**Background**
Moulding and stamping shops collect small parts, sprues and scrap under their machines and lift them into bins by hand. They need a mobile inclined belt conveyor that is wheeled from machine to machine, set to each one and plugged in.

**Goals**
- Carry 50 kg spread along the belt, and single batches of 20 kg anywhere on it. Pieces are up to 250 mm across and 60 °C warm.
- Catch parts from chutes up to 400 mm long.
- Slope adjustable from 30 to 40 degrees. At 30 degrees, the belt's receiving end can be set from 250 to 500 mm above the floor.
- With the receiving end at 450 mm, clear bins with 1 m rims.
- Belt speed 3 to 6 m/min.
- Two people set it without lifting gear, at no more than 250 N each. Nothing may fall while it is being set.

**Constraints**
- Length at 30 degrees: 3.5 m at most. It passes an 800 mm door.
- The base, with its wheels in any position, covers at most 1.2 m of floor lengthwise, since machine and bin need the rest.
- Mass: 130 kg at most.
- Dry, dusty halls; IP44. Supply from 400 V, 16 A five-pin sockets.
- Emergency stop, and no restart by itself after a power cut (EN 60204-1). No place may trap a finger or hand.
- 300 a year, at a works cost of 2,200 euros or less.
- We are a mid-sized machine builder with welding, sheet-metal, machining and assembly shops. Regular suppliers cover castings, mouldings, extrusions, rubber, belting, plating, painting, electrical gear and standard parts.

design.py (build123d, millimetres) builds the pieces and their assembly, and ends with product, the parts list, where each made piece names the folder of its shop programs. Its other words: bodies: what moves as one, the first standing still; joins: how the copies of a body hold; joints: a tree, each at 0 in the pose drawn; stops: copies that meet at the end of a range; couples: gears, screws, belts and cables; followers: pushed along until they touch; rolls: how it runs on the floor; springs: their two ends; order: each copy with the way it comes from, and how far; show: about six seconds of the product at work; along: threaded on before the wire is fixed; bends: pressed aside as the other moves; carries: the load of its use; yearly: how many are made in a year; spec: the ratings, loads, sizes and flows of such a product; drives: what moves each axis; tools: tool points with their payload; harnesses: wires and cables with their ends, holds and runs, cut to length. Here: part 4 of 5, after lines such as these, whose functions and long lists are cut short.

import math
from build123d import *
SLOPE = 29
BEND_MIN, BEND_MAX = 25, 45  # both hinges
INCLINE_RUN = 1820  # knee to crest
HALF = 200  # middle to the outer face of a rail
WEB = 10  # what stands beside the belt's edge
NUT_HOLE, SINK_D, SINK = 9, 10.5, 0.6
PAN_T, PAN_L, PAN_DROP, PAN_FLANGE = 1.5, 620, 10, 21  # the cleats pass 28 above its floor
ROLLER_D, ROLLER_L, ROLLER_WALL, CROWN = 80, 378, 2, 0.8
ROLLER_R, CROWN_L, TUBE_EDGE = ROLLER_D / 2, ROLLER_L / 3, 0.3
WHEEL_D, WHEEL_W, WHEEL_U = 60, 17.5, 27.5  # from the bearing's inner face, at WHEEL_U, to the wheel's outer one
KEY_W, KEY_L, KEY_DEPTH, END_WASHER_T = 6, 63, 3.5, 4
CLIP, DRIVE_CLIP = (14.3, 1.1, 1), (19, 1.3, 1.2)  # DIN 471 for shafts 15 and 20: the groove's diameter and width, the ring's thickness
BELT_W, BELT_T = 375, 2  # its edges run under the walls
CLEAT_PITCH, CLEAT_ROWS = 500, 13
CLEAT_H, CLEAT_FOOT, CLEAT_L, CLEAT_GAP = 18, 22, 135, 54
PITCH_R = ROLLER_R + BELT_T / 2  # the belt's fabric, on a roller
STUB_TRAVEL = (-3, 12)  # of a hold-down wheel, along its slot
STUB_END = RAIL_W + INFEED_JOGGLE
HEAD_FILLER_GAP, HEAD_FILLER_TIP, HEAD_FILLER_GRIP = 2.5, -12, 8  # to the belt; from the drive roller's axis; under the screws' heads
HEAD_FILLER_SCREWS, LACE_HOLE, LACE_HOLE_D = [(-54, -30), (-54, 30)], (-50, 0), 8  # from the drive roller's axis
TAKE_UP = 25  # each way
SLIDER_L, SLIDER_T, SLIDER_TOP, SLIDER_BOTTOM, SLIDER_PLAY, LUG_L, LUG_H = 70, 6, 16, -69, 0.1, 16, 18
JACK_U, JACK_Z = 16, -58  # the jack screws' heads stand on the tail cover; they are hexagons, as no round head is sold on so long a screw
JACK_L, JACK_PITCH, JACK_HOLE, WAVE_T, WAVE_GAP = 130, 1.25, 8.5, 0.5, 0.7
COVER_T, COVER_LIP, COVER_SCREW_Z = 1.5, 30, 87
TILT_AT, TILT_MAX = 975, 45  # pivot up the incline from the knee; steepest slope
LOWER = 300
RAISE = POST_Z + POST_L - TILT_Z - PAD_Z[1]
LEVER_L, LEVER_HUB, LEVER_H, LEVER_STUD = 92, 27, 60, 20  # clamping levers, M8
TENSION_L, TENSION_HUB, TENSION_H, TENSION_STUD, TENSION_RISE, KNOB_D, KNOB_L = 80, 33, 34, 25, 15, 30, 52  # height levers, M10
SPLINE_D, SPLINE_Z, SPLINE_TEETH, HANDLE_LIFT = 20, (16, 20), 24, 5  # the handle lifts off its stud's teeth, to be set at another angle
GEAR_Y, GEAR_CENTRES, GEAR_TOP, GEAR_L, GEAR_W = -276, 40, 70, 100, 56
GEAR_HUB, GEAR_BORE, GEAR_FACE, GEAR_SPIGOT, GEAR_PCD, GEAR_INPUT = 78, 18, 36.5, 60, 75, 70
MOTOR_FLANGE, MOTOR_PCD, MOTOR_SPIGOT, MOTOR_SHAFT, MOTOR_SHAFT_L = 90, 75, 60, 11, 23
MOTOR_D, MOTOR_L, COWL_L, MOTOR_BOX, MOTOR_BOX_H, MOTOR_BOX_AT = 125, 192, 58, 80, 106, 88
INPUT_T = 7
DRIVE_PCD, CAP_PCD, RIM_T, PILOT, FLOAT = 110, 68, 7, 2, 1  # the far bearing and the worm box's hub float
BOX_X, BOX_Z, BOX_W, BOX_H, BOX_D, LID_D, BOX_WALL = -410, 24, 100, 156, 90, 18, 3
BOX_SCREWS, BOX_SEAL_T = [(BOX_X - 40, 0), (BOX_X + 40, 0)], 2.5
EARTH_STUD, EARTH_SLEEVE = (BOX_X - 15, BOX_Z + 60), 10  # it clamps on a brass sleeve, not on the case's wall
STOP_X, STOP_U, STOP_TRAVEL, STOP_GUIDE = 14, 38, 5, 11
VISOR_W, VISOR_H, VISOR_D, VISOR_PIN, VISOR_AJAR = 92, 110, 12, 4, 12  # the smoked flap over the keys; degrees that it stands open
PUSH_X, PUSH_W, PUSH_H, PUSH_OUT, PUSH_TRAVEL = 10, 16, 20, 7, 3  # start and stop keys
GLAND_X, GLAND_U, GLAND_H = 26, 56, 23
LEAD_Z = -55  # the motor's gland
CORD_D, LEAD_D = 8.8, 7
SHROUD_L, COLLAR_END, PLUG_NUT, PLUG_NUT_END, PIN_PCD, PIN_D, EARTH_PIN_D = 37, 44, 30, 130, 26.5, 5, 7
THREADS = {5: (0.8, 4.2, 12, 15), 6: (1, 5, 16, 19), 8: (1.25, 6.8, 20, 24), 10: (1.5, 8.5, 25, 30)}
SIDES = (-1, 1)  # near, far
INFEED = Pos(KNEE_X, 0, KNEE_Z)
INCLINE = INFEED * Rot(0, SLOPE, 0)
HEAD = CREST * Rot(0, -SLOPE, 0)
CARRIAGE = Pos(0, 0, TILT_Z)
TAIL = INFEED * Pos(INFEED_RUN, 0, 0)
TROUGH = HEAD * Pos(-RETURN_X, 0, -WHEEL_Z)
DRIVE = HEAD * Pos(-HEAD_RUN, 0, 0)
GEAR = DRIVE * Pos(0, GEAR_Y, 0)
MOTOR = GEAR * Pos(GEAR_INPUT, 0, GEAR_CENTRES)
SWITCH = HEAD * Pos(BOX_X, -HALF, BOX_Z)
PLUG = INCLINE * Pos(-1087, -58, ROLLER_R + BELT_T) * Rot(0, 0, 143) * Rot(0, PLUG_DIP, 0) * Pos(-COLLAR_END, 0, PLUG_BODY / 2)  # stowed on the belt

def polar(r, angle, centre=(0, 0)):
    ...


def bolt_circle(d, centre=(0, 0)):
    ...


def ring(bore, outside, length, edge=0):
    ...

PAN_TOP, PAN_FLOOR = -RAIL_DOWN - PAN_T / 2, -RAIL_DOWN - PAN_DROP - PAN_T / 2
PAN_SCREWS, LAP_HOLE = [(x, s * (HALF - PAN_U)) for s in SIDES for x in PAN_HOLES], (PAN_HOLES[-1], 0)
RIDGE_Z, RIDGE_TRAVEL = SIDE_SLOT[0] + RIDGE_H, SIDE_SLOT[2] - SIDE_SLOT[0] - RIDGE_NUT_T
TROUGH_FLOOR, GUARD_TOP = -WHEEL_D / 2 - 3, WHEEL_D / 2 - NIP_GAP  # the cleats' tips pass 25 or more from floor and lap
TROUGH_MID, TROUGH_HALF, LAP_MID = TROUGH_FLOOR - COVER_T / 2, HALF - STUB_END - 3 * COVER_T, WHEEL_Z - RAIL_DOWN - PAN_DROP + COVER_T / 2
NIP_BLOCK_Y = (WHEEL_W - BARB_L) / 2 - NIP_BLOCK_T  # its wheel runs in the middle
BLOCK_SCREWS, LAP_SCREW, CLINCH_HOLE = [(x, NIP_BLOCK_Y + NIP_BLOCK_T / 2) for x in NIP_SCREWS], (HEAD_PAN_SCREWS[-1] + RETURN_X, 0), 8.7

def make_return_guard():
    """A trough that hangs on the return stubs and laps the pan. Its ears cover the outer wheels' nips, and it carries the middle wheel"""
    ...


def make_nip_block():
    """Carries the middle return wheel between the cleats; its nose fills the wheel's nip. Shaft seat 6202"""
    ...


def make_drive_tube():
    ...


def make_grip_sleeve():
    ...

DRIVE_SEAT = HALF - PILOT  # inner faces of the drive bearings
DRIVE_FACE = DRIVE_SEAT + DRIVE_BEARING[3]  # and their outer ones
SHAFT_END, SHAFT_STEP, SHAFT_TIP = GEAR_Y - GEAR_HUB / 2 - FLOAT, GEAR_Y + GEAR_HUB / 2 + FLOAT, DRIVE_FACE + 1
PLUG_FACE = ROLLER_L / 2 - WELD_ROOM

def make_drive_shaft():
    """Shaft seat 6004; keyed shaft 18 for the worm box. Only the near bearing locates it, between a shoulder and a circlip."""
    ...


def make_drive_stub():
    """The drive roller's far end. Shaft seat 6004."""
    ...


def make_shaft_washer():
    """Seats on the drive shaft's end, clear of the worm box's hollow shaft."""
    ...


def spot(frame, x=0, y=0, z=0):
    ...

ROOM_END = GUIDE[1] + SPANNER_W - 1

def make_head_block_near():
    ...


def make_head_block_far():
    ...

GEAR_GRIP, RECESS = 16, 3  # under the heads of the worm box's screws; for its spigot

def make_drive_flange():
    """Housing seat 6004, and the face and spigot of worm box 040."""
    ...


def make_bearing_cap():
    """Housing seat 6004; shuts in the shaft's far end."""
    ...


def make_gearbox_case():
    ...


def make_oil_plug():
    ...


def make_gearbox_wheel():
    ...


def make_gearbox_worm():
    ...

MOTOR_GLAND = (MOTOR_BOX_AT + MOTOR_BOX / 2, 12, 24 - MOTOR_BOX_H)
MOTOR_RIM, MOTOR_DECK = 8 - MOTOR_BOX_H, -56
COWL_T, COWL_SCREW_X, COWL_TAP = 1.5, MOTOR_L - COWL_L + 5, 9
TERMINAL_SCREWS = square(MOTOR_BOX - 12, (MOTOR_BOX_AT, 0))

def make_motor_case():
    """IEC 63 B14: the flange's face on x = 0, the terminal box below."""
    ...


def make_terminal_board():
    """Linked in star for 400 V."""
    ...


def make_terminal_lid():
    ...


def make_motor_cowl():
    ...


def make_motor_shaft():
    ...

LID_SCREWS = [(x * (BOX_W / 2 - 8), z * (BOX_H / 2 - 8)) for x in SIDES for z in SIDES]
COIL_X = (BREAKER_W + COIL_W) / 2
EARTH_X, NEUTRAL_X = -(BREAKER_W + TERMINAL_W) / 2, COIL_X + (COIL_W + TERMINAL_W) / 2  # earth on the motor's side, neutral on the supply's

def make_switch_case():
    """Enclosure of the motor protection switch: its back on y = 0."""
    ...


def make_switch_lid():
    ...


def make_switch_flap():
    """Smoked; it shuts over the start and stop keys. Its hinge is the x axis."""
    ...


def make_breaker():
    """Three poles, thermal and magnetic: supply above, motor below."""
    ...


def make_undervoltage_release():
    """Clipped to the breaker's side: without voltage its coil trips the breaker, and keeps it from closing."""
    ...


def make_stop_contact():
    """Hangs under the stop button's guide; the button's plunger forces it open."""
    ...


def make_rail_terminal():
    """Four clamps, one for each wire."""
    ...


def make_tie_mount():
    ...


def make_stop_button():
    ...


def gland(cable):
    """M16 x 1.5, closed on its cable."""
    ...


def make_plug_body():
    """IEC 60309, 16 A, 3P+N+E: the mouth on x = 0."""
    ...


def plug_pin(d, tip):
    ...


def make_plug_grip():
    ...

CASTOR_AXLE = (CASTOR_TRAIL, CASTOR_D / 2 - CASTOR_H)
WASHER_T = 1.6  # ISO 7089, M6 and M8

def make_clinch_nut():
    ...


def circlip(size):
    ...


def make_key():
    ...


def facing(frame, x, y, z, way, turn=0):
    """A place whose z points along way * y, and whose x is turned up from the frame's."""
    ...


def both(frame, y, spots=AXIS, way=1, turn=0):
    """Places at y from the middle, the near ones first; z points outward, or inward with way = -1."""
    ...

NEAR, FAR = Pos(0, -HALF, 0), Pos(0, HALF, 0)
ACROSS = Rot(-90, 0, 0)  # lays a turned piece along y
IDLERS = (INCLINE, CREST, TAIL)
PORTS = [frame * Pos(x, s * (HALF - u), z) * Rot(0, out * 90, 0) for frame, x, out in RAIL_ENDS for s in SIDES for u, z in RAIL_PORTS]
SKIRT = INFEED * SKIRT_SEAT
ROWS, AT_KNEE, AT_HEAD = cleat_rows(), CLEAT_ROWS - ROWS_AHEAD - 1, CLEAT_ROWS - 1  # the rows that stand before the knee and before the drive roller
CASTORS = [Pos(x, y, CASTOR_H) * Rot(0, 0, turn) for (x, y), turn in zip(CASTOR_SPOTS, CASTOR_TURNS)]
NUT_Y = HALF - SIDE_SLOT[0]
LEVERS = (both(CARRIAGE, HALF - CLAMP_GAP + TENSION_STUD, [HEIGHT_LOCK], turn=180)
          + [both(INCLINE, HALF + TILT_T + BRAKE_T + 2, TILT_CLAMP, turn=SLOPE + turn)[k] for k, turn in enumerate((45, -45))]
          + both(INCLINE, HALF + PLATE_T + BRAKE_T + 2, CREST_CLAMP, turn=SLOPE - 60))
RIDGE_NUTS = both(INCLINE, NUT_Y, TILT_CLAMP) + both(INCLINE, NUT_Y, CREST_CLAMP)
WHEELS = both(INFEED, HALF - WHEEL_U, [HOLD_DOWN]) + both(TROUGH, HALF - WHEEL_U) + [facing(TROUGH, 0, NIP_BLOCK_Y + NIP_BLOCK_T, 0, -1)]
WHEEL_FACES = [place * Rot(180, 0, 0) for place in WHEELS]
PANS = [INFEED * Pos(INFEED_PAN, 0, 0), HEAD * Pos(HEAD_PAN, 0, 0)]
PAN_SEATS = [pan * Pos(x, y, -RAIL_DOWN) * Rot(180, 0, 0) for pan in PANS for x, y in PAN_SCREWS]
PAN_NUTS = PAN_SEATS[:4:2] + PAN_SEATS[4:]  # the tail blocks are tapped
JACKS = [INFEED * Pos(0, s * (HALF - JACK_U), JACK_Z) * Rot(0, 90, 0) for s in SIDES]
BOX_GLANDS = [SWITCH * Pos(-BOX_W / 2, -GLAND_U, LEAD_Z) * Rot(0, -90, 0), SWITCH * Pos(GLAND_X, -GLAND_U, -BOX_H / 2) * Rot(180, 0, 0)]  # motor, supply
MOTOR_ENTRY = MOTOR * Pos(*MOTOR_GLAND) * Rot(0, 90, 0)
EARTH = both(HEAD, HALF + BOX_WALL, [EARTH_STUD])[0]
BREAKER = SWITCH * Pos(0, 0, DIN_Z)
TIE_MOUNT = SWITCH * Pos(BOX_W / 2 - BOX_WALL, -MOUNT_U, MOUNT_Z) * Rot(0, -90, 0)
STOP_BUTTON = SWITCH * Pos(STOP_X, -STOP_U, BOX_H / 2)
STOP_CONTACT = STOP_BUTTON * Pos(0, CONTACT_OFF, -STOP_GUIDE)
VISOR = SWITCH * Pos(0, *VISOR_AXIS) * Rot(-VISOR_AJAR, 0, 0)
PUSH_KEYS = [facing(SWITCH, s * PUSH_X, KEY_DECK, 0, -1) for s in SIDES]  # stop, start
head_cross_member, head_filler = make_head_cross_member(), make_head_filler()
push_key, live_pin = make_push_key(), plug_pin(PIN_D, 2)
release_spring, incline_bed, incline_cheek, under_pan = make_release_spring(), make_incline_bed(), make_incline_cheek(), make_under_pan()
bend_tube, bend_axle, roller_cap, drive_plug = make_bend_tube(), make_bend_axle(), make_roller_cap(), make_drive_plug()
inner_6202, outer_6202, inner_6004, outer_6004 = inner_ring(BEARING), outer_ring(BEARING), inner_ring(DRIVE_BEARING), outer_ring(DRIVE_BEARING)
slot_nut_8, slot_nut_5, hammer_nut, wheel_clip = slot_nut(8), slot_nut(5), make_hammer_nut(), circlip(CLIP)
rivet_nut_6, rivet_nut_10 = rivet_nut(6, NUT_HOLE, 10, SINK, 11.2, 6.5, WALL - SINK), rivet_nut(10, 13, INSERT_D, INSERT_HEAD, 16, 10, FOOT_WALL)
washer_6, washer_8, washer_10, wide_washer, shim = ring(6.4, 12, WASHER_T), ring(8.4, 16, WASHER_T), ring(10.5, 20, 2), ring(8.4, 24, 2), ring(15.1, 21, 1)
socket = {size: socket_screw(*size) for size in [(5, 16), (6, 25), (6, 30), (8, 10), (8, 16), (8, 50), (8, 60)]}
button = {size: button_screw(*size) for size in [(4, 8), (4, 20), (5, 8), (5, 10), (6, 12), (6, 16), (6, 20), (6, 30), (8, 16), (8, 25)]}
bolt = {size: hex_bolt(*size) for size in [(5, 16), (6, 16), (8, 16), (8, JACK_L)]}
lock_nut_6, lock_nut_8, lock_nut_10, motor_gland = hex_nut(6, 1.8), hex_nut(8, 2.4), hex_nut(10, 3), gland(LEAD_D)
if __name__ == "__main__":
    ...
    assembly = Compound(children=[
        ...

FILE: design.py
        TROUGH * make_return_guard(),  # Return guard-1
        *[place * button[5, 8] for place in both(TROUGH, HALF - STUB_END - COVER_T, way=-1)],  # Ear screw
        TROUGH * Pos(0, NIP_BLOCK_Y, 0) * make_nip_block(),  # Nip block-1
        *[TROUGH * Pos(x, y, TROUGH_FLOOR - COVER_T) * Rot(180, 0, 0) * button[6, 12] for x, y in BLOCK_SCREWS],  # Block screw
        WHEEL_FACES[4] * ring(6.4, 18, WASHER_T),  # Wheel washer-1
        WHEEL_FACES[4] * Pos(0, 0, WASHER_T) * button[6, 12],  # Wheel screw-1
        *[place * under_pan for place in PANS],  # Under pan
        *[place * Pos(0, 0, -SINK) * rivet_nut_6 for place in PAN_NUTS],  # Pan nut
        *[place * Pos(0, 0, PAN_T) * button[6, 12] for place in PAN_SEATS],  # Pan screw
        TROUGH * Pos(*LAP_SCREW, LAP_MID + COVER_T / 2) * make_clinch_nut(),  # Lap nut-1
        PANS[1] * Pos(*LAP_HOLE, PAN_FLOOR - PAN_T / 2) * Rot(180, 0, 0) * button[6, 12],  # Lap screw-1
        HEAD * NEAR * make_head_block_near(),  # Head block near-1
        HEAD * FAR * make_head_block_far(),  # Head block far-1
        *[place * head_filler for place in both(DRIVE, HALF - WEB, way=-1)],  # Head filler
        *[place * socket[5, 16] for place in both(DRIVE, HALF - WEB - HEAD_FILLER_GRIP, HEAD_FILLER_SCREWS, -1)],  # Head filler screw

        DRIVE * ACROSS * make_drive_shaft(),  # Drive shaft-1
        DRIVE * ACROSS * make_drive_stub(),  # Drive stub-1
        DRIVE * ACROSS * make_drive_tube(),  # Drive tube-1
        *[place * drive_plug for place in both(DRIVE, PLUG_FACE, way=-1)],  # Drive plug
        DRIVE * ACROSS * make_grip_sleeve(),  # Grip sleeve-1
        *[place * inner_6004 for place in both(DRIVE, DRIVE_SEAT)],  # Drive bearing inner
        *[place * outer_6004 for place in both(DRIVE, DRIVE_SEAT)],  # Drive bearing outer
        both(DRIVE, DRIVE_FACE)[0] * circlip(DRIVE_CLIP),  # Drive circlip-1
        both(DRIVE, HALF)[0] * make_drive_flange(),  # Drive flange-1
        both(DRIVE, HALF)[1] * make_bearing_cap(),  # Bearing cap-1
        *[facing(DRIVE, x, s * (HALF + RIM_T), z, s) * bolt[6, 16] for s, pcd in zip(SIDES, (DRIVE_PCD, CAP_PCD)) for x, z in bolt_circle(pcd)],  # Flange bolt
        *[facing(GEAR, x, GEAR_FACE + GEAR_GRIP, z, 1) * socket[6, 25] for x, z in bolt_circle(GEAR_PCD)],  # Gearbox screw
        GEAR * Plane.YZ.offset(GEAR_BORE / 2 - KEY_DEPTH).location * make_key(),  # Key-1
        facing(DRIVE, 0, SHAFT_END, 0, -1) * make_shaft_washer(),  # Shaft washer-1
        facing(DRIVE, 0, SHAFT_END - END_WASHER_T, 0, -1) * button[6, 16],  # Shaft screw-1
        GEAR * make_gearbox_case(),  # Gearbox case-1
        facing(GEAR, 12, -GEAR_W / 2, GEAR_TOP - 18, -1) * make_oil_plug(),  # Oil plug-1
        GEAR * make_gearbox_wheel(),  # Gearbox wheel-1
        MOTOR * make_gearbox_worm(),  # Gearbox worm-1
        MOTOR * make_motor_case(),  # Motor case-1
        MOTOR * make_motor_cowl(),  # Motor cowl-1
        *[place * button[4, 8] for place in both(MOTOR, MOTOR_D / 2, [(COWL_SCREW_X, 0)])],  # Cowl screw
        MOTOR * make_motor_shaft(),  # Motor shaft-1
        MOTOR * make_terminal_board(),  # Terminal board-1
        MOTOR * make_terminal_lid(),  # Terminal lid-1
        *[MOTOR * Pos(x, y, -MOTOR_BOX_H) * Rot(180, 0, 0) * button[4, 20] for x, y in TERMINAL_SCREWS],  # Terminal screw
        *[MOTOR * Pos(-INPUT_T, y, z) * Rot(0, -90, 0) * bolt[5, 16] for y, z in bolt_circle(MOTOR_PCD)],  # Motor bolt

        SWITCH * make_switch_case(),  # Switch case-1
        SWITCH * make_switch_lid(),  # Switch lid-1
        VISOR * make_switch_flap(),  # Switch flap-1
        BREAKER * make_breaker(),  # Breaker-1
        PUSH_KEYS[0] * push_key,  # Stop key-1
        PUSH_KEYS[1] * push_key,  # Start key-1
        BREAKER * Pos(COIL_X, 0, 0) * make_undervoltage_release(),  # Undervoltage release-1
        BREAKER * Pos(EARTH_X, 0, 0) * make_rail_terminal(),  # Earth terminal-1
        BREAKER * Pos(NEUTRAL_X, 0, 0) * make_rail_terminal(),  # Neutral terminal-1
        TIE_MOUNT * make_tie_mount(),  # Tie mount-1
        STOP_BUTTON * make_stop_button(),  # Stop button-1
        STOP_CONTACT * make_stop_contact(),  # Stop contact-1
        *[facing(SWITCH, x, -BOX_D - 10, z, -1) * button[4, 20] for x, z in LID_SCREWS],  # Lid screw
        *[facing(HEAD, x, -NUT_Y, z, -1) * slot_nut_5 for x, z in BOX_SCREWS],  # Box nut
        *[facing(HEAD, x, -HALF - BOX_WALL, z, -1) * ring(5.3, 12, BOX_SEAL_T) for x, z in BOX_SCREWS],  # Box washer
        *[facing(HEAD, x, -HALF - BOX_WALL - BOX_SEAL_T, z, -1) * socket[5, 16] for x, z in BOX_SCREWS],  # Box screw
        both(HEAD, HALF - SINK, [EARTH_STUD])[0] * rivet_nut_6,  # Earth nut-1
        EARTH * Pos(0, 0, -BOX_WALL) * ring(6.4, EARTH_SLEEVE, BOX_WALL),  # Earth sleeve-1
        EARTH * washer_6,  # Earth washer-1
        EARTH * Pos(0, 0, 2.4) * button[6, 20],  # Earth screw-1
        *[place * motor_gland for place in (BOX_GLANDS[0], MOTOR_ENTRY)],  # Motor gland
        BOX_GLANDS[1] * gland(CORD_D),  # Supply gland-1
        PLUG * make_plug_body(),  # Plug body-1
        PLUG * make_plug_grip(),  # Plug grip-1
        PLUG * Pos(0, PIN_PCD / 2, 0) * plug_pin(EARTH_PIN_D, 1),  # Plug earth pin-1
        *[PLUG * Pos(0, *polar(PIN_PCD / 2, 72 * k)) * live_pin for k in range(1, 5)],  # Plug pin
    ])


# ---------------------------------------------------------------- product


def some(name, *numbers):
    return [f"{name}-{k}" for k in numbers]


def run(name, last, first=1):
    return some(name, *range(first, last + 1))


def ones(*names):
    return [f"{name}-1" for name in names]


def handed(*names):
    return [f"{name} {hand}" for name in names for hand in HANDS]


def made(material, finish, *names, **more):
    return {name: {"folder": name.lower().replace(" ", "_").replace("-", "_"), "material": material, "finish": finish, **more} for name in names}


def standard(size, *names, **more):
    return {name: {"bought": size, **more} for name in names}


def plated(size, *names):
    return standard(size, *names, finish="zinc steel")


def unit(size, *parts):
    return {name: {"bought": size, "material": material, "finish": finish, "grams": grams, "threads": threads} for name, material, finish, grams, *threads in parts}


def thread(d, pitch, start, end, male=False):
    return {"male": male, "d": d, "pitch": pitch, "from": list(start), "to": list(end)}


def axial(d, pitch, z0, z1, male=False):
    return thread(d, pitch, (0, 0, z0), (0, 0, z1), male)


def put(copies, way=None, travel=40):
    copies = [copies] if isinstance(copies, str) else copies
    return {"put": copies, "from": list(way), "travel": travel} if way else {"put": copies}


def group(name, *steps):
    return {"group": name, "steps": list(steps)}


def hinge(name, on, at, axis=(0, 1, 0), **more):
    return {"name": name, "type": "hinge", "on": on, "moves": name, "at": at, "axis": list(axis), **more}


def heading(place):
    return list(place.z_axis.direction)


HANDS = ("near", "far")
UP, DOWN, TAILWARD, HEADWARD = (0, 0, 1), (0, 0, -1), (1, 0, 0), (-1, 0, 0)
FRONT, BACK = OUT = (0, -1, 0), (0, 1, 0)
DOWNHILL, UPHILL, ABOVE = tuple(INCLINE.x_axis.direction), tuple(-INCLINE.x_axis.direction), heading(INCLINE)
BLACK, RED = "#1d1d20 paint", "#b5302f plastic"
CASTOR_NAMES = [(kind, k) for k in (1, 2) for kind in ("Castor", "Brake castor")]
LOCKS = [f"{hand} {axis} lock" for axis in ("height", "tilt", "head") for hand in HANDS]
CATCHES = [f"{hand} {axis} catch" for axis in ("tilt", "head") for hand in HANDS]
HANDLES, SETTINGS = ([f"{hand} {name}" for hand in HANDS] for name in ("height handle", "wheel setting"))
LEVER_PARTS = [*[[f"Tension stud-{k}"] for k in (1, 2)], *[[f"Clamping lever-{k}", f"Lever screw-{k}"] for k in range(1, 5)]]
PLUG_PARTS = [*ones("Plug body", "Plug grip", "Plug earth pin"), *run("Plug pin", 4)]
ROLLERS = [("knee roller", "incline", "Bend tube-1", "Bend axle-1"), ("crest roller", "incline", "Bend tube-2", "Bend axle-2"), ("tail roller", "take-up", "Tail tube-1", "Tail axle-1")]
DRIVE_ENDS, BRAKE_BACKS = ones("Drive shaft", "Drive stub"), run("Spring shim", 4) + run("Clamp washer", 4)
WHEEL_NAMES = ["near hold-down wheel", "far hold-down wheel", "near return wheel", "far return wheel", "middle return wheel"]
RATIO, MOTOR_RPM, MOTOR_AMPS, COIL_AMPS = 80, 1350, 0.45, 0.02
TORQUE, PEAK_TORQUE, ROLLER_SPEED = 33, 55, 6 * MOTOR_RPM / RATIO  # N m and degrees a second, at the drive roller
BELT_SPEED, BELT_SHOWN, PLUG_LIFT = math.radians(ROLLER_SPEED) * PITCH_R, 210, 150
HAND = 100  # N at the end of a lever
RELEASE = {lock: 60 if "height" in lock else 270 for lock in LOCKS}  # the turns that free a clamp
SET_NUT = {"material": "zinc steel", "finish": "zinc steel", "set": True}
GRIP_AT, JACKET = 8, 18  # the middle of a gland; the jacket that goes on inward from there

pieces = {
    **made("aluminium 6063-T6", "aluminium", *handed("Infeed rail", "Incline rail", "Head rail"), "Cross member", "Head cross member", "Upright", "Crossbar"),
    **made("aluminium 6061-T6", BLACK, *handed("Knee knuckle", "Crest knuckle", "Crest filler", "Tail block", "Head block")),
    **made("aluminium 6061-T6", "aluminium", *handed("Slide pad"), "Roller cap", "Drive flange", "Bearing cap", "Nip block"),
    **made("mild steel S235", "#97989c paint", "Foot", "Cross tube", "Foot sleeve"),
    **made("mild steel S235", "#8e8f88 paint", *handed("Tilt plate", "Crest plate"), "Knee plate"),
    **made("mild steel S235", "zinc steel", "Seat ring", "Bend tube", "Tail tube"),
    **made("mild steel S235", "zinc steel", "Take-up slider", threads=[thread(8, JACK_PITCH, *[(s * LUG_L / 2, JACK_U - WEB, JACK_Z) for s in SIDES])]),
    **made("structural steel S355", "zinc steel", "Drive shaft", "Drive stub", "Drive tube", "Drive plug", "Clamp bar", "Slot bar"),
    **made("alloy steel 42CrMo4", "zinc steel", "Ridge nut"),
    **made("phenolic laminate", "#3a332c plastic", "Friction lining", "Brake lining"),  # woven brake lining in phenolic resin, friction 0.4
    **made("free-cutting steel 11SMnPb30", "zinc steel", "Bend axle", "Tail axle", "Return stub", "Wheel stub", "Pivot bush", "Shear pin"),
    **made("stainless steel 304", "stainless steel", "Spring shim"),
    **made("free-cutting steel 11SMnPb30", "blackened steel", "Shaft washer"),
    **made("brass C360", "brass", "Lever bush"),
    **made("aluminium 5052-H32", "aluminium", "Rating plate", "Under pan", "Upright cap", "Head bed"),
    **made("galvanised steel DX51D", "zinc steel", "Infeed bed", "Incline bed", "Return guard"),
    **made("stainless steel 304", "stainless steel", "Tail cover", "Tail flap", "Skirt holder", "Skirt strip"),
    **made("steel DC01", "#3c414b paint", "Tray wall"),
    **made("steel DC01", BLACK, "Incline cheek", *handed("Infeed cheek", "Wheel hood")),
    **made("PVC", RED, "Infeed strip", "Lower strip", "Upper strip", "Head strip", "Short strip", "Incline top strip", "Head top strip"),
    **made("PC", "clear", "Clear guard"),
    **made("acetal (POM)", "black plastic", "Belt wheel", "Glide", "Head filler"),
    **made("rubber NBR", "black rubber", "Grip sleeve", "Tail skirt"),
    **unit("PU conveyor belt 375 x 2 x 6665, two-ply, stiff across, closed by a flush plastic lace, with 13 rows of welded cleats 18 high",
           ("Belt", "TPU", "#70747e plastic", 5800), ("Cleat row", "TPU", "#202124 plastic", 47)),
    **unit("worm gearbox 040, round case, ratio 80, bore 18, motor 63 B14, 33 N m",
           ("Gearbox case", "aluminium", "#55544f paint", 1500, *[thread(6, 1, (x, s * GEAR_FACE, z), (x, s * (GEAR_FACE - 11), z)) for s in SIDES for x, z in bolt_circle(GEAR_PCD)]),
           ("Gearbox wheel", "cast iron and bronze", "blackened steel", 430), ("Gearbox worm", "case-hardening steel", "steel", 270), ("Oil plug", "mild steel", "zinc steel", 6)),
    **unit("IEC induction motor 63 B14, 0.12 kW, 1350 rpm, 400 V 0.45 A",
           ("Motor case", "aluminium", "#4d4c48 paint", 3200, *[thread(5, 0.8, (0, y, z), (11, y, z)) for y, z in bolt_circle(MOTOR_PCD)],
            thread(16, 1.5, MOTOR_GLAND, (MOTOR_GLAND[0] - 7, *MOTOR_GLAND[1:])), *[thread(4, 0.7, (x, y, MOTOR_RIM), (x, y, MOTOR_RIM + 14)) for x, y in TERMINAL_SCREWS],
            *[thread(4, 0.7, *[(COWL_SCREW_X, s * (MOTOR_D / 2 - COWL_T - depth), 0) for depth in (0, COWL_TAP)]) for s in SIDES]),
           ("Terminal board", "bakelite", "black plastic", 35), ("Terminal lid", "aluminium", "#4d4c48 paint", 80),
           ("Motor cowl", "mild steel", "#2450b4 paint", 200), ("Motor shaft", "steel C45", "steel", 300)),
    **unit("enclosed motor protection switch 400 V 0.4-0.63 A, IP55, with undervoltage release and emergency stop",
           ("Switch case", "PC", "#ddd8b8 plastic", 260, *[thread(4, 0.7, (x, -BOX_D, z), (x, 14 - BOX_D, z)) for x, z in LID_SCREWS],
            thread(16, 1.5, *[(GLAND_X, -GLAND_U, depth - BOX_H / 2) for depth in (0, BOX_WALL)]),
            thread(16, 1.5, *[(depth - BOX_W / 2, -GLAND_U, LEAD_Z) for depth in (0, BOX_WALL)])),
           ("Switch lid", "PC", "#ddd8b8 plastic", 85), ("Switch flap", "PC", "#26242e plastic", 40), ("Stop button", "PA6", "#c0282d plastic", 25),
           ("Undervoltage release", "PA6", "light grey plastic", 80), ("Stop contact", "PA6", "#c0282d plastic", 10),
           ("Breaker", "PA6", "light grey plastic", 320), ("Start key", "PA6", "#2c7a3c plastic", 5), ("Stop key", "PA6", "#c0282d plastic", 5),
           ("Earth terminal", "PA6", "#7fae2e plastic", 16), ("Neutral terminal", "PA6", "blue plastic", 10)),
    **unit("industrial plug IEC 60309, 400 V 16 A, 3P+N+E", ("Plug body", "PA6", "#a82a35 plastic", 50), ("Plug grip", "PA6", "#dcdad2 plastic", 85),
           ("Plug earth pin", "brass", "nickel", 11), ("Plug pin", "brass", "nickel", 6)),
    **unit("self-adhesive cable tie mount 19 x 19, nylon", ("Tie mount", "PA6", "white plastic", 1)),
    **unit("cable gland M16 x 1.5, nylon, on cable 7", ("Motor gland", "PA6", "light grey plastic", 8, axial(16, 1.5, 0, -7, True))),
    **unit("cable gland M16 x 1.5, nylon, on cable 8.8", ("Supply gland", "PA6", "light grey plastic", 8, axial(16, 1.5, 0, -7, True))),
    **{name: entry for kind, more in (("Castor", ""), ("Brake castor", ", brake")) for name, entry in unit(
        f"swivel castor 80 x 24, M10 x 25{more}, 70 kg", (f"{kind} head", "zinc steel", "zinc steel", 80, axial(10, 1.5, 0, 25, True)),
        (f"{kind} fork", "zinc steel", "zinc steel", 170), (f"{kind} wheel", "PP", "zinc steel", 60), (f"{kind} tyre", "rubber", "#77787a plastic", 60)).items()},
    **unit("adjustable clamping lever M8 x 20, lever 92 mm, nylon",
           ("Clamping lever", "mild steel and nylon", "black plastic", 95, axial(8, 1.25, 0, -LEVER_STUD, True)), ("Lever screw", "mild steel", "zinc steel", 3)),
    **unit("adjustable tension lever M10 x 25, lever 80 mm, steel with oval knob, 24 positions",
           ("Tension stud", "mild steel", "blackened steel", 75, axial(10, 1.5, 0, -TENSION_STUD, True)), ("Tension lever", "mild steel", BLACK, 205)),
    **unit("gas spring 10/22 with nylon eye and foot, stroke 415, length 890, 430 N extended and 560 N compressed, damped both ways",
           ("Gas spring tube", "mild steel", BLACK, 420), ("Gas spring rod", "steel C45", "chrome", 280)),
    **unit("hardened dowel pin 7 m6 x 50, steel, DIN 6325", ("Lift pin", "bearing steel 100Cr6", "steel", 15)),
    **unit("socket screw with ultra-low head M8 x 16, head 13 x 1.5, zinc steel", ("Cap screw", "zinc steel", "zinc steel", 6.5, axial(8, 1.25, 0, -16, True))),
    **standard("T-slot nut for profile, slot 8, M8, drop-in with ball, steel", "Slot nut", "Crest nut", "Stop nut",
               material="mild steel", finish="zinc steel", grams=12.6, threads=[axial(8, 1.25, 1.2, -6.4)]),
    **unit("T-slot nut for profile, slot 8, M5, drop-in with ball, steel", ("Box nut", "mild steel", "zinc steel", 14.3, axial(5, 0.8, 1.2, -6.4))),
    **unit("hammer nut for profile 30, slot 8, M5, steel", ("Hammer nut", "mild steel", "zinc steel", 3.6, axial(5, 0.8, 1.6, -4.2))),
    **standard("steel rivet nut M6 with reduced head, as set", "Plate nut", "Cheek nut", "Pan nut", "Earth nut", **SET_NUT, grams=3.4, threads=[axial(6, 1, -4.7, -11.2)]),
    **standard("steel rivet nut M10 with flat head, as set", "Castor nut", **SET_NUT, grams=10.7, threads=[axial(10, 1.5, -6, -16)]),
    **standard("circlip DIN 471 for shaft 15", "Circlip", material="spring steel", finish="blackened steel", grams=0.7, flexible=True),
    **standard("circlip DIN 471 for shaft 20", "Drive circlip", material="spring steel", finish="blackened steel", grams=1.3, flexible=True),
    **unit("stack of four disc springs DIN 2093, 23 x 10.2 x 1, in series, 6.8 high when free, 1430 N as fitted", ("Release spring", "spring steel", "blackened steel", 10.5)),
    **unit("slotted spring pin ISO 13337 8 x 12, light duty, 24 kN", ("Spring pin", "spring steel", "blackened steel", 1.5)),
    **unit("shim ring 15 x 21 x 1, steel, DIN 988", ("Shim", "mild steel", "steel", 1.3)),
    **unit("spacer sleeve 10 x 6.4 x 3, brass, nickel-plated", ("Earth sleeve", "brass", "nickel", 1.2)),
    **unit("sealing washer 12 x 5.3, stainless steel with 2 mm of EPDM bonded on, squeezed by a quarter", ("Box washer", "stainless steel", "stainless steel", 1)),
    **unit("parallel key DIN6885 A 6 x 6 x 63, steel C45", ("Key", "steel C45", "steel", 17.4)),
    **standard("large or penny washer ISO7093 M6, 18 x 1.6, zinc steel", "Guard washer", "Wheel washer", material="mild steel", finish="zinc steel", grams=2.8),
    **standard("large or penny washer ISO7093 M8, 24 x 2, zinc steel", "Pivot washer", "Clamp washer", "Crest washer", material="mild steel", finish="zinc steel", grams=6.2),
    **standard("BEARING 6202", "Bearing inner", "Bearing outer"),
    **standard("BEARING 6004", "Drive bearing inner", "Drive bearing outer"),
    **plated("ISO4762 M5x16", "Box screw", "Head filler screw"),
    **plated("ISO4762 M6x25", "Gearbox screw"),
    **plated("ISO4762 M6x30", "Port screw"),
    **plated("ISO4762 M8x10", "Stop screw"),
    **plated("ISO4762 M8x16", "Heel screw"),
    **plated("ISO4762 M8x50", "Draw screw"),
    **plated("ISO4762 M8x60", "Upright screw"),
    **plated("ISO10642 M6x16", "Pad screw"),
    **plated("ISO7380 M4x8", "Cowl screw"),
    **plated("ISO7380 M4x20", "Lid screw", "Terminal screw"),
    **plated("ISO7380 M5x8", "Spare screw", "Ear screw"),
    **plated("ISO7380 M5x10", "Tray screw", "Stub screw"),
    **plated("ISO7380 M6x12", "Cover screw", "Flap screw", "Return screw", "Block screw", "Wheel screw", "Pan screw", "Lap screw", "Splice screw"),
    **plated("ISO7380 M6x16", "Plate screw", "Cheek screw", "Filler screw", "Skirt screw", "Guard screw"),
    **plated("ISO7380 M6x20", "Crossbar screw", "Earth screw"),
    **standard("ISO7380 M6x16", "Shaft screw", finish="blackened steel"),
    **plated("ISO7380 M6x30", "Cross screw"),
    **plated("ISO7380 M8x16", "Axle screw", "Pivot screw"),
    **plated("ISO7380 M8x25", "Crest screw"),
    **standard("ISO4017 M5x16", "Motor bolt"),
    **standard("ISO4017 M6x16", "Flange bolt"),
    **standard("ISO4017 M8x16", "Knee bolt"),
    **standard(f"ISO4017 M8x{JACK_L}", "Jack screw"),
    **standard("ISO7040 M8", "Jack nut"),
    **standard("DIN137 M8", "Jack washer"),
    **standard("CLINCH M6", "Lap nut"),
    **standard("ISO7040 M6", "Flap nut", "Guard nut", "Skirt nut", "Splice nut"),
    **standard("ISO7040 M10", "Stub nut"),
    **standard("ISO7089 M6", "Earth washer"),
    **standard("ISO7089 M8", "Heel washer", "Draw washer", "Upright washer"),
    **standard("ISO7089 M10", "Stub washer"),
}

CLEATS, ROW_NAMES = run("Cleat row", CLEAT_ROWS), [f"cleat row {k + 1}" for k in range(CLEAT_ROWS)]
bodies = {
    "stand": run("Foot", 2),
    **{f"{kind.lower()} fork {k}": [f"{kind} fork-{k}"] for kind, k in CASTOR_NAMES},

    **{f"{kind.lower()} wheel {k}": [f"{kind} wheel-{k}", f"{kind} tyre-{k}"] for kind, k in CASTOR_NAMES},
    # clamp bars, draw screws and slot bars give by a few tenths as the levers close
    "carriage": [*ones(*handed("Tilt plate", "Slide pad"), "Crossbar"), *run("Crossbar screw", 8), *run("Friction lining", 4), *run("Pad screw", 8), *run("Clamp bar", 2),
                 *run("Heel washer", 4), *run("Heel screw", 4), *run("Draw washer", 4), *run("Draw screw", 4), *run("Slot bar", 2), *run("Lever bush", 2),
                 *run("Glide", 4), *run("Lift pin", 2), *run("Gas spring tube", 2)],
    **dict(zip(LOCKS, LEVER_PARTS)),
    **{handle: [f"Tension lever-{k}"] for k, handle in enumerate(HANDLES, 1)},
    **{catch: [f"Ridge nut-{k}"] for k, catch in enumerate(CATCHES, 1)},
    "incline": [*ones(*handed("Incline rail", "Knee knuckle", "Crest knuckle"), "Belt", "Rating plate"), *run("Release spring", 4), *run("Spring shim", 4), *run("Brake lining", 8),
                *run("Cross member", 4), *run("Cross screw", 16), *run("Port screw", 8), *run("Spring pin", 8), *run("Slot nut", 2), *run("Clamp washer", 6),
                *run("Bearing inner", 4), *run("Shim", 4), *run("Axle screw", 4), *run("Incline bed", 2), *run("Splice screw", 3), *run("Splice nut", 3),
                *[copy for name in ("Pivot bush", "Pivot washer", "Pivot screw", "Knee bolt", "Lower strip", "Upper strip", "Incline top strip", "Incline cheek",
                                    "Cheek nut", "Cheek screw", "Bend axle") for copy in run(name, 2)]],
    "infeed": [*ones(*handed("Infeed rail", "Tail block"), "Infeed bed", "Under pan", "Tail cover", "Tail flap", "Tray wall", "Clear guard", "Spare screw"),
               *ones("Skirt holder", "Tail skirt", "Skirt strip"), *run("Skirt screw", 3), *run("Skirt nut", 3), *run("Spring pin", 12, 9),
               *run("Cross member", 6, 5), *run("Cross screw", 24, 17), *run("Port screw", 12, 9), *run("Plate nut", 8), *run("Plate screw", 8),
               *run("Cheek nut", 4, 3), *run("Cheek screw", 4, 3), *run("Pan nut", 2), *run("Pan screw", 4),
               *[copy for name in ("Knee plate", "Infeed strip", "Cover screw", "Jack washer", "Hammer nut",
                                   "Tray screw", "Flap screw", "Flap nut", "Guard screw", "Guard washer", "Guard nut") for copy in run(name, 2)]],
    **{setting: [*ones(f"Infeed cheek {hand}", f"Wheel hood {hand}"), f"Bearing inner-{k + 6}", *[f"{name}-{k}" for name in ("Wheel stub", "Circlip", "Stub washer", "Stub nut", "Stub screw")]]
       for k, (setting, hand) in enumerate(zip(SETTINGS, HANDS), 1)},
    "take-up": ["Tail axle-1", *run("Take-up slider", 2), *run("Bearing inner", 6, 5), *run("Shim", 6, 5)],
    **{f"{hand} jack screw": [f"Jack screw-{k}", f"Jack nut-{k}"] for k, hand in enumerate(HANDS, 1)},
    "head": [*ones(*handed("Head rail", "Head block", "Crest plate", "Crest filler"), "Head bed", "Head strip", "Drive flange", "Bearing cap", "Gearbox case",
                   "Return guard", "Nip block", "Wheel washer", "Wheel screw", "Lap nut", "Lap screw", "Undervoltage release", "Stop contact",
                   "Motor case", "Motor cowl", "Terminal board", "Terminal lid", "Switch case", "Switch lid", "Oil plug", "Breaker", "Earth terminal", "Neutral terminal",
                   "Tie mount", "Supply gland", "Earth nut", "Earth sleeve", "Earth washer", "Earth screw"),
             *run("Shear pin", 4), *run("Cross screw", 32, 25), *run("Port screw", 16, 13), *run("Plate nut", 10, 9), *run("Plate screw", 10, 9), *run("Bearing inner", 11, 9),
             *run("Spring pin", 16, 13), *run("Filler screw", 4), *run("Flange bolt", 8), *run("Gearbox screw", 4), *run("Motor bolt", 4), *run("Lid screw", 4), *run("Terminal screw", 4),
             "Under pan-2", *run("Pan nut", 6, 3), *run("Pan screw", 8, 5), *run("Circlip", 4, 3), *run("Head cross member", 2), *run("Head filler", 2), *run("Head filler screw", 4),
             *[copy for name in ("Crest nut", "Crest washer", "Crest screw", "Short strip", "Head top strip", "Return stub", "Return screw", "Ear screw", "Block screw",
                                 "Drive bearing outer", "Box nut", "Box washer", "Box screw", "Motor gland", "Cowl screw") for copy in run(name, 2)]],
    "drive roller": [*ones("Drive shaft", "Drive stub", "Drive tube", "Grip sleeve", "Drive circlip", "Key", "Shaft washer", "Shaft screw", "Gearbox wheel"), *run("Drive plug", 2), *run("Drive bearing inner", 2)],
    "rotor": ones("Motor shaft", "Gearbox worm"),
    **{name: [tube, *some("Roller cap", 2 * k + 1, 2 * k + 2), *some("Bearing outer", 2 * k + 1, 2 * k + 2)] for k, (name, _, tube, _) in enumerate(ROLLERS)},
    **{name: [f"Belt wheel-{k}", f"Bearing outer-{k + 6}"] for k, name in enumerate(WHEEL_NAMES, 1)},
    **{name.lower(): ones(name) for name in ("Stop button", "Switch flap", "Stop key", "Start key")},
    **{name: [row] for name, row in zip(ROW_NAMES, CLEATS)},
    "plug": PLUG_PARTS,
}

joins = [
    *[["Cross tube-1", foot, "weld"] for foot in run("Foot", 2)],  # MIG
    *[[f"Foot sleeve-{k + 1}", f"Foot-{k // 2 + 1}", "weld"] for k in range(4)],
    *[[f"Castor nut-{k + 1}", f"Foot-{k // 2 + 1}", "crimp"] for k in range(4)],
    *[[f"Gas spring rod-{k}", f"Foot-{k}", "rests"] for k in (1, 2)],
    *[[f"Gas spring tube-{k}", f"Lift pin-{k}", "press"] for k in (1, 2)],  # so that it stays on while the upright is slid over it
    *[join for k, hand in enumerate(HANDS, 1) for join in (
        *[[nut, f"Infeed rail {hand}-1", "crimp"] for nut in [*run("Plate nut", 4 * k, 4 * k - 3), f"Pan nut-{k}", f"Cheek nut-{k + 2}"]],
        *[[nut, f"Head rail {hand}-1", "crimp"] for nut in [*run("Pan nut", 2 * k + 2, 2 * k + 1), f"Plate nut-{k + 8}"]],
        *[[pin, f"Head rail {hand}-1", "press"] for pin in run("Shear pin", 2 * k, 2 * k - 1)], [f"Pivot bush-{k}", f"Incline rail {hand}-1", "press"],
        *[[glide, f"Slide pad {hand}-1", "press"] for glide in run("Glide", 2 * k, 2 * k - 1)],
        [f"Cheek nut-{k}", f"Incline rail {hand}-1", "crimp"], [f"Lift pin-{k}", f"Slide pad {hand}-1", "press"],
        *[[f"{name}-{k}", f"Incline rail {hand}-1", "snap"] for name in ("Lower strip", "Upper strip", "Incline top strip")],
        [f"Infeed strip-{k}", f"Infeed rail {hand}-1", "snap"], [f"Head top strip-{k}", f"Head rail {hand}-1", "snap"], [f"Short strip-{k}", "Head rail near-1", "snap"],
        [f"Drive plug-{k}", DRIVE_ENDS[k - 1], "weld"], [f"Drive plug-{k}", "Drive tube-1", "weld"],  # MIG
        [f"Wheel hood {hand}-1", f"Infeed cheek {hand}-1", "weld"],  # TIG
        *[[lining, f"Slide pad {hand}-1", "glue"] for lining in run("Friction lining", 2 * k, 2 * k - 1)],
        [f"Lever bush-{k}", f"Tilt plate {hand}-1", "press"], [f"Drive bearing inner-{k}", DRIVE_ENDS[k - 1], "press"])],
    *[[lining, back, "glue"] for lining, back in zip(run("Brake lining", 8), BRAKE_BACKS)],
    ["Rating plate-1", "Incline rail near-1", "glue"],
    ["Head strip-1", "Head rail far-1", "snap"],
    ["Earth nut-1", "Head rail near-1", "crimp"],
    ["Lap nut-1", "Return guard-1", "press"],
    ["Grip sleeve-1", "Drive tube-1", "glue"],
    ["Tie mount-1", "Switch case-1", "glue"],
    ["Earth sleeve-1", "Switch case-1", "glue"],  # sealant
    *[[f"Roller cap-{k + 1}", ROLLERS[k // 2][2], "press"] for k in range(6)],
    *[[f"Bearing outer-{k}", f"Roller cap-{k}", "press"] for k in range(1, 7)],
    *[[f"Bearing outer-{k + 6}", f"Belt wheel-{k}", "snap"] for k in range(1, 6)],  # and 0.08 tight
    ["Tail flap-1", "Tail cover-1", "weld"],  # TIG, stitched
    ["Skirt holder-1", "Tail flap-1", "weld"],  # spot
    *[[f"Spring pin-{k + 1}", f"{('Incline', 'Incline', 'Infeed', 'Head')[k // 4]} rail {HANDS[k // 2 % 2]}-1", "press"] for k in range(len(PORTS))],
]


def released(axis):
    return {name: move for name, move in RELEASE.items() if axis in name}


KNEE_ROW, HEAD_ROW = ROW_NAMES[AT_KNEE], ROW_NAMES[AT_HEAD]
KNEE_PASS, HEAD_LEAD = WHEEL_D, ROWS[AT_HEAD][2]  # belt travel that takes the one row through the knee, and the other to the drive roller


def row_joint(name, place, behind, ahead):
    reach = [-min(behind, CLEAT_PITCH / 2), min(ahead, CLEAT_PITCH / 2)]
    joint = {"name": name, "type": "slide", "on": "incline", "moves": name, "at": spot(place), "axis": list(-place.x_axis.direction), "range": reach,
             "holds_by": [*bodies[name], "Belt-1"]}
    if name == KNEE_ROW:
        toe, end = spot(place, -CLEAT_FOOT / 2), spot(INCLINE, ahead - CLEAT_PITCH / 2 - CLEAT_FOOT / 2, 0, ROLLER_R + BELT_T)
        joint.update(type="turn-slide", at=toe, axis=list((Vector(end) - Vector(toe)).normalized()), about=BACK,
                     range={"slide": [0, CLEAT_PITCH / 2], "turn": [0, SLOPE]}, after={f"{name}.slide": KNEE_PASS})
    if name == HEAD_ROW:
        joint.update(type="turn-slide", at=spot(place, z=-ROLLER_R - BELT_T), about=FRONT, range={"slide": reach, "turn": [0, 180]}, after={f"{name}.slide": HEAD_LEAD})
    return joint


def belt_run(start, end):
    """The belt runs at its own speed from one travel to another, and the drive roller and all cleats with it."""
    move = {"drive roller": math.degrees(end / PITCH_R), **{name: end for name in ROW_NAMES if name not in (KNEE_ROW, HEAD_ROW)},
            f"{KNEE_ROW}.slide": end, f"{KNEE_ROW}.turn": SLOPE * min(end / KNEE_PASS, 1),
            f"{HEAD_ROW}.slide": min(end, HEAD_LEAD), f"{HEAD_ROW}.turn": math.degrees(max(end - HEAD_LEAD, 0) / PITCH_R)}
    return {"move": move, "seconds": round((end - start) / BELT_SPEED, 2), "steady": True}


BEND_RANGE = [BEND_MIN - SLOPE, BEND_MAX - SLOPE]
joints = [
    {"name": "height", "type": "slide", "on": "stand", "moves": "carriage", "at": spot(CARRIAGE), "axis": UP, "range": [-LOWER, RAISE],
     "after": released("height"), "holds_by": ["Friction lining-1", "Upright-1"]},
    hinge("tilt", "carriage", spot(INCLINE, -TILT_AT), moves="incline", range=[-SLOPE, TILT_MAX - SLOPE],
          after={**released("tilt"), "height": RAISE}, holds_by=["Ridge nut-1", "Tilt plate near-1"]),
    # a spanner frees the knee bolts and the stub nuts first
    hinge("infeed angle", "incline", spot(INFEED), FRONT, moves="infeed", range=BEND_RANGE, after=dict.fromkeys(SETTINGS, STUB_TRAVEL[1]), holds_by=["Knee plate-1", "Incline rail near-1"]),
    *[{"name": setting, "type": "slide", "on": "infeed", "moves": setting, "at": spot(place), "axis": TAILWARD, "range": list(STUB_TRAVEL), "holds_by": [f"Wheel stub-{k}", f"Knee plate-{k}"]}
      for k, (setting, place) in enumerate(zip(SETTINGS, WHEELS), 1)],
    hinge("head angle", "incline", spot(HEAD), FRONT, moves="head", range=BEND_RANGE, after=released("head"), holds_by=["Ridge nut-3", "Crest plate near-1"]),
    *[{"name": catch, "type": "slide", "on": "incline", "moves": catch, "at": spot(place), "axis": heading(place), "range": [-RIDGE_TRAVEL, 0]} for catch, place in zip(CATCHES, RIDGE_NUTS)],
    # the levers can be screwed right out; their range is the turn that frees the clamp
    *[{"name": lock, "type": "screw", "on": on, "moves": lock, "at": spot(place), "axis": heading(place), "pitch": THREADS[10 if "height" in lock else 8][0], "range": [0, RELEASE[lock]]}
      for lock, on, place in zip(LOCKS, ["carriage"] * 2 + CATCHES, LEVERS)],
    # lifted against its spring, a handle swings back from the upright for another stroke
    *[{"name": handle, "type": "turn-slide", "on": lock, "moves": handle, "at": spot(place), "axis": heading(place), "after": {f"{handle}.slide": HANDLE_LIFT},
       "range": {"slide": [0, HANDLE_LIFT], "turn": [s * RELEASE[lock] for s in SIDES]}, "holds_by": [f"Tension lever-{k}", f"Tension stud-{k}"]}
      for k, (handle, lock, place) in enumerate(zip(HANDLES, LOCKS, LEVERS), 1)],
    {"name": "take-up", "type": "slide", "on": "infeed", "moves": "take-up", "at": spot(TAIL), "axis": TAILWARD, "range": [-TAKE_UP, TAKE_UP]},
    *[hinge(f"{hand} jack screw", "infeed", spot(place, z=ROOM_END), TAILWARD, range=[s * 360 * TAKE_UP / JACK_PITCH for s in SIDES], holds_by=[f"Jack washer-{k}", f"Jack nut-{k}"])
      for k, (hand, place) in enumerate(zip(HANDS, JACKS), 1)],
    hinge("drive roller", "head", spot(DRIVE), FRONT),
    hinge("rotor", "head", spot(MOTOR), TAILWARD),
    *[hinge(name, on, spot(frame), FRONT) for (name, on, _, _), frame in zip(ROLLERS, IDLERS)],
    *[hinge(name, on, spot(place), FRONT) for name, on, place in zip(WHEEL_NAMES, [*SETTINGS, *["head"] * 3], WHEELS)],
    *[row_joint(name, *row) for name, row in zip(ROW_NAMES, ROWS)],
    {"name": "plug", "type": "slide", "on": "incline", "moves": "plug", "at": spot(PLUG), "axis": ABOVE, "range": [0, PLUG_LIFT], "loose": True},
    # button and keys are held and returned by latches and springs inside the bought switch
    {"name": "stop button", "type": "slide", "on": "head", "moves": "stop button", "at": spot(STOP_BUTTON), "axis": DOWN, "range": [0, STOP_TRAVEL],
     "holds_by": ["Stop button-1", "Switch case-1"]},
    hinge("switch flap", "head", spot(VISOR), HEADWARD, range=[-VISOR_AJAR, 90 - VISOR_AJAR], holds_by=["Switch flap-1", "Switch lid-1"]),
    *[{"name": name.lower(), "type": "slide", "on": "head", "moves": name.lower(), "at": spot(place), "axis": BACK, "range": [0, PUSH_TRAVEL], "holds_by": ones(name, "Breaker")}
      for name, place in zip(("Stop key", "Start key"), PUSH_KEYS)],
    *[joint for (kind, k), place in zip(CASTOR_NAMES, CASTORS) for joint in (
        hinge(f"{kind.lower()} fork {k}", "stand", spot(place), UP),
        hinge(f"{kind.lower()} wheel {k}", f"{kind.lower()} fork {k}", spot(place, CASTOR_AXLE[0], 0, CASTOR_AXLE[1]), place.y_axis.direction))],
]

couples = [
    {"follows": "rotor", "drive": "drive roller", "ratio": RATIO, "between": ["Gearbox worm-1", "Gearbox wheel-1"], "unit": True},
    *[{"follows": name, "drive": "drive roller", "between": [tube, "Grip sleeve-1"], "belt": "Belt-1"} for name, _, tube, _ in ROLLERS],
    # the belt isn't crossed: these wheels turn the other way because they run on its outer face
    *[{"follows": name, "drive": "drive roller", "between": [f"Belt wheel-{k}", "Grip sleeve-1"], "belt": "Belt-1", "crossed": True, "ratio": -(ROLLER_D + BELT_T) / (WHEEL_D + BELT_T)} for k, name in enumerate(WHEEL_NAMES, 1)],
    {"follows": "take-up", "drive": "near jack screw", "ratio": -JACK_PITCH / 360, "between": ["Take-up slider-1", "Jack screw-1"]},
    {"follows": "far jack screw", "drive": "take-up", "ratio": -360 / JACK_PITCH, "between": ["Jack screw-2", "Take-up slider-2"]},
]


def bearing(k):
    return [f"Bearing inner-{k}", f"Bearing outer-{k}"]


def roller_steps(k):
    name, _, tube, axle = ROLLERS[k]
    near, other = 2 * k + 1, 2 * k + 2
    return group(name, put(tube), put(f"Roller cap-{near}", FRONT), put(f"Roller cap-{other}", BACK), put(bearing(near), FRONT), put(axle, BACK, 420),
                 put(bearing(other), BACK), put(f"Shim-{near}", FRONT), put(f"Shim-{other}", BACK))


def side_groups(k):
    """The sides of one hand, built on the bench."""
    hand, out, inward, pair = HANDS[k - 1], OUT[k - 1], OUT[2 - k], (2 * k - 1, 2 * k)
    pins, ports = ([some(name, first + 2 * k - 1, first + 2 * k) for first in (0, 4, 8, 12)] for name in ("Spring pin", "Port screw"))
    return [
        group(f"{hand} incline side", put(f"Incline rail {hand}-1"), put(f"Cheek nut-{k}", inward),
              *[put(nut, DOWNHILL, INCLINE_RUN) for nut in (f"Ridge nut-{k + 2}", f"Ridge nut-{k}", f"Slot nut-{k}")], put(f"Pivot bush-{k}", inward),
              put(f"Incline top strip-{k}", ABOVE), put(pins[0], DOWNHILL), put(pins[1], UPHILL),
              put(f"Knee knuckle {hand}-1", DOWNHILL), put(ports[0], DOWNHILL), put(f"Crest knuckle {hand}-1", UPHILL), put(ports[1], UPHILL),
              put(f"Incline cheek-{k}", inward), put(f"Cheek screw-{k}", inward)),
        group(f"{hand} infeed side", put(f"Infeed rail {hand}-1"), put(run("Plate nut", 4 * k, 4 * k - 3), out), put(f"Cheek nut-{k + 2}", inward), put(f"Pan nut-{k}", DOWN),
              put(f"Hammer nut-{k}", HEADWARD, 150), put(pins[2], TAILWARD), put(f"Tail block {hand}-1", TAILWARD), {"put": ports[2], "path": [[35, 0, 0], [0, 30 * inward[1], 0]]}),
        group(f"{hand} knee plate", put(f"Knee plate-{k}"), put(f"Wheel stub-{k}", inward), put(f"Stub washer-{k}", out), put(f"Stub nut-{k}", out),
              put(f"@wheel {k}", inward), put(f"Circlip-{k}", inward)),
        group(f"{hand} head side", put(f"Head rail {hand}-1"), put([f"Plate nut-{k + 8}", *(["Earth nut-1"] if k == 1 else [])], out), put(run("Pan nut", 2 * k + 2, 2 * k + 1), DOWN),
              *[put(nut, TAILWARD, 450) for nut in (run("Box nut", 2) if k == 1 else []) + [f"Crest nut-{k}"]], put(some("Shear pin", *pair), out),
              put(f"Head top strip-{k}", UP), put(pins[3], HEADWARD), put(f"Head block {hand}-1", HEADWARD), put(ports[3], HEADWARD, 190)),
        group(f"{hand} carriage side", put(f"Tilt plate {hand}-1"), put(f"Lever bush-{k}", inward), put(f"Slide pad {hand}-1", out), put(run("Pad screw", 4 * k, 4 * k - 3), inward),
              put(some("Friction lining", *pair), out), put(some("Heel washer", *pair), inward), put(f"Clamp bar-{k}", inward), put(some("Heel screw", *pair), out),
              put(some("Draw washer", *pair), inward), put(some("Draw screw", *pair), inward, 60), put(f"Slot bar-{k}", out),
              put(some("Glide", *pair), out), put(f"Lift pin-{k}", out), put([f"Tension stud-{k}", f"Tension lever-{k}"], out)),
        group(f"{hand} upright", put(f"Upright-{k}"), put(f"Stop nut-{k}", DOWN, 320), put(f"Stop screw-{k}", inward)),
    ]


def cross_screw_names(k):
    """One hand's screws of the incline, the infeed and the head."""
    return run("Cross screw", 8 * k, 8 * k - 7), run("Cross screw", 16 + 4 * k, 13 + 4 * k), run("Cross screw", 24 + 4 * k, 21 + 4 * k)


def section_steps(name, k, members):
    """A section, open on its far side."""
    return group(name.lower(), put(f"@near {name.lower()} side"), put("@incline bed" if k == 0 else f"{name} bed-1", BACK),
                 put(members, [-v for v in ABOVE] if k == 0 else DOWN, 100), put(cross_screw_names(1)[k], FRONT))


def hinge_steps(k):
    """One hand's strips and hinge plates."""
    hand, out = HANDS[k - 1], OUT[k - 1]
    strips = [f"Lower strip-{k}", f"Upper strip-{k}", f"Infeed strip-{k}", *(run("Short strip", 2) if k == 1 else ["Head strip-1"])]
    return [put(strips, out), put(some("Release spring", k, k + 2), out), put(f"@brake {k}", out), put(f"@brake {k + 2}", out),
            put(f"@{hand} knee plate", out, 60), put(f"Crest plate {hand}-1", out),
            put([*run("Plate screw", 4 * k, 4 * k - 3), f"Plate screw-{k + 8}", *some("Axle screw", k, k + 2)], out),
            put([f"Crest washer-{k}", f"Clamp washer-{k + 4}"], out), put([f"Crest screw-{k}", f"Knee bolt-{k}"], out),
            put(f"@brake {k + 6}", out), put(LEVER_PARTS[k + 3], out),
            put(f"Crest filler {hand}-1", UP, 100), put(some("Filler screw", 2 * k - 1, 2 * k), out)]


def each_side(*names, way=1, travel=40):
    """Steps for pieces that come from outside (or inside) on both sides; a name may come with the number that a side has."""
    counted = [(name, 1) if isinstance(name, str) else name for name in names]
    return [put(run(name, n * k, n * (k - 1) + 1), OUT[::way][k - 1], travel) for name, n in counted for k in (1, 2)]


# axle, pivot, shaft, gearbox, return, ear, wheel, head filler, draw and pad screws, flange and motor bolts and the castors' stems go in with medium threadlocker
order = [
    put("Cross tube-1"), *each_side("Foot"), put(run("Foot sleeve", 4), DOWN), put(run("Castor nut", 4), DOWN), put(run("Seat ring", 4), DOWN),
    *[put([f"{kind} {part}-{k}" for part in ("head", "fork", "wheel", "tyre")], DOWN) for kind, k in CASTOR_NAMES],

    *[roller_steps(k) for k in range(3)],
    *[group(f"wheel {k}", put(f"Belt wheel-{k}"), put(bearing(k + 6), OUT[k % 2])) for k in range(1, 6)],
    *[group(f"brake {k}", put(back), put(f"Brake lining-{k}", way)) for k, (back, way) in enumerate(zip(BRAKE_BACKS, 2 * OUT + 2 * OUT[::-1]), 1)],
    *[group(f"{hand} drum end", put(DRIVE_ENDS[k - 1]), put(f"Drive plug-{k}", OUT[2 - k])) for k, hand in enumerate(HANDS, 1)],
    group("drive roller", put("Drive tube-1"), put("@near drum end", FRONT), put("@far drum end", BACK), put("Grip sleeve-1", BACK, 420)),
    *[group(f"{hand} return stub", put(f"Return stub-{k}"), put(f"@wheel {k + 2}", OUT[2 - k]), put(f"Circlip-{k + 2}", OUT[2 - k])) for k, hand in enumerate(HANDS, 1)],
    group("return wheels", put("Return guard-1"), put("Lap nut-1", UP), put("Nip block-1", UP), put(run("Block screw", 2), DOWN),
          put("@wheel 5", BACK), put("Wheel washer-1", BACK), put("Wheel screw-1", BACK), put("@near return stub", FRONT), put("@far return stub", BACK), *each_side("Ear screw", way=-1)),
    group("gearmotor", put(ones("Gearbox case", "Gearbox wheel", "Gearbox worm", "Oil plug")),
          put(ones("Motor case", "Motor cowl", "Motor shaft", "Terminal board"), TAILWARD), *each_side("Cowl screw"),
          *[{"put": [f"Motor bolt-{k}"], "path": [[-17, 0, 0], [0, math.copysign(50, y), 0]]} for k, (y, _) in enumerate(bolt_circle(MOTOR_PCD), 1)],
          put("Motor gland-2", TAILWARD), put("Drive flange-1", BACK), put(run("Gearbox screw", 4), BACK, 60)),
    *side_groups(1), *side_groups(2),
    group("incline bed", put("Incline bed-1"), put("Incline bed-2", UPHILL), put(run("Splice screw", 3), DOWNHILL), put(run("Splice nut", 3), UPHILL)),  # face down on a flat table
    section_steps("Incline", 0, run("Cross member", 4)), section_steps("Infeed", 1, run("Cross member", 6, 5)), section_steps("Head", 2, run("Head cross member", 2)),
    *[group(f"{hand} cheek", put(f"Infeed cheek {hand}-1"), put(f"Wheel hood {hand}-1", OUT[k - 1])) for k, hand in enumerate(HANDS, 1)],
    group("tail cover", put("Tail flap-1"), put("Skirt holder-1", DOWN), put("Tail cover-1", DOWN), put("Tail skirt-1", HEADWARD), put("Skirt strip-1", HEADWARD),
          put(run("Skirt screw", 3), heading(SKIRT)), put(run("Skirt nut", 3), [-v for v in heading(SKIRT)], 20)),
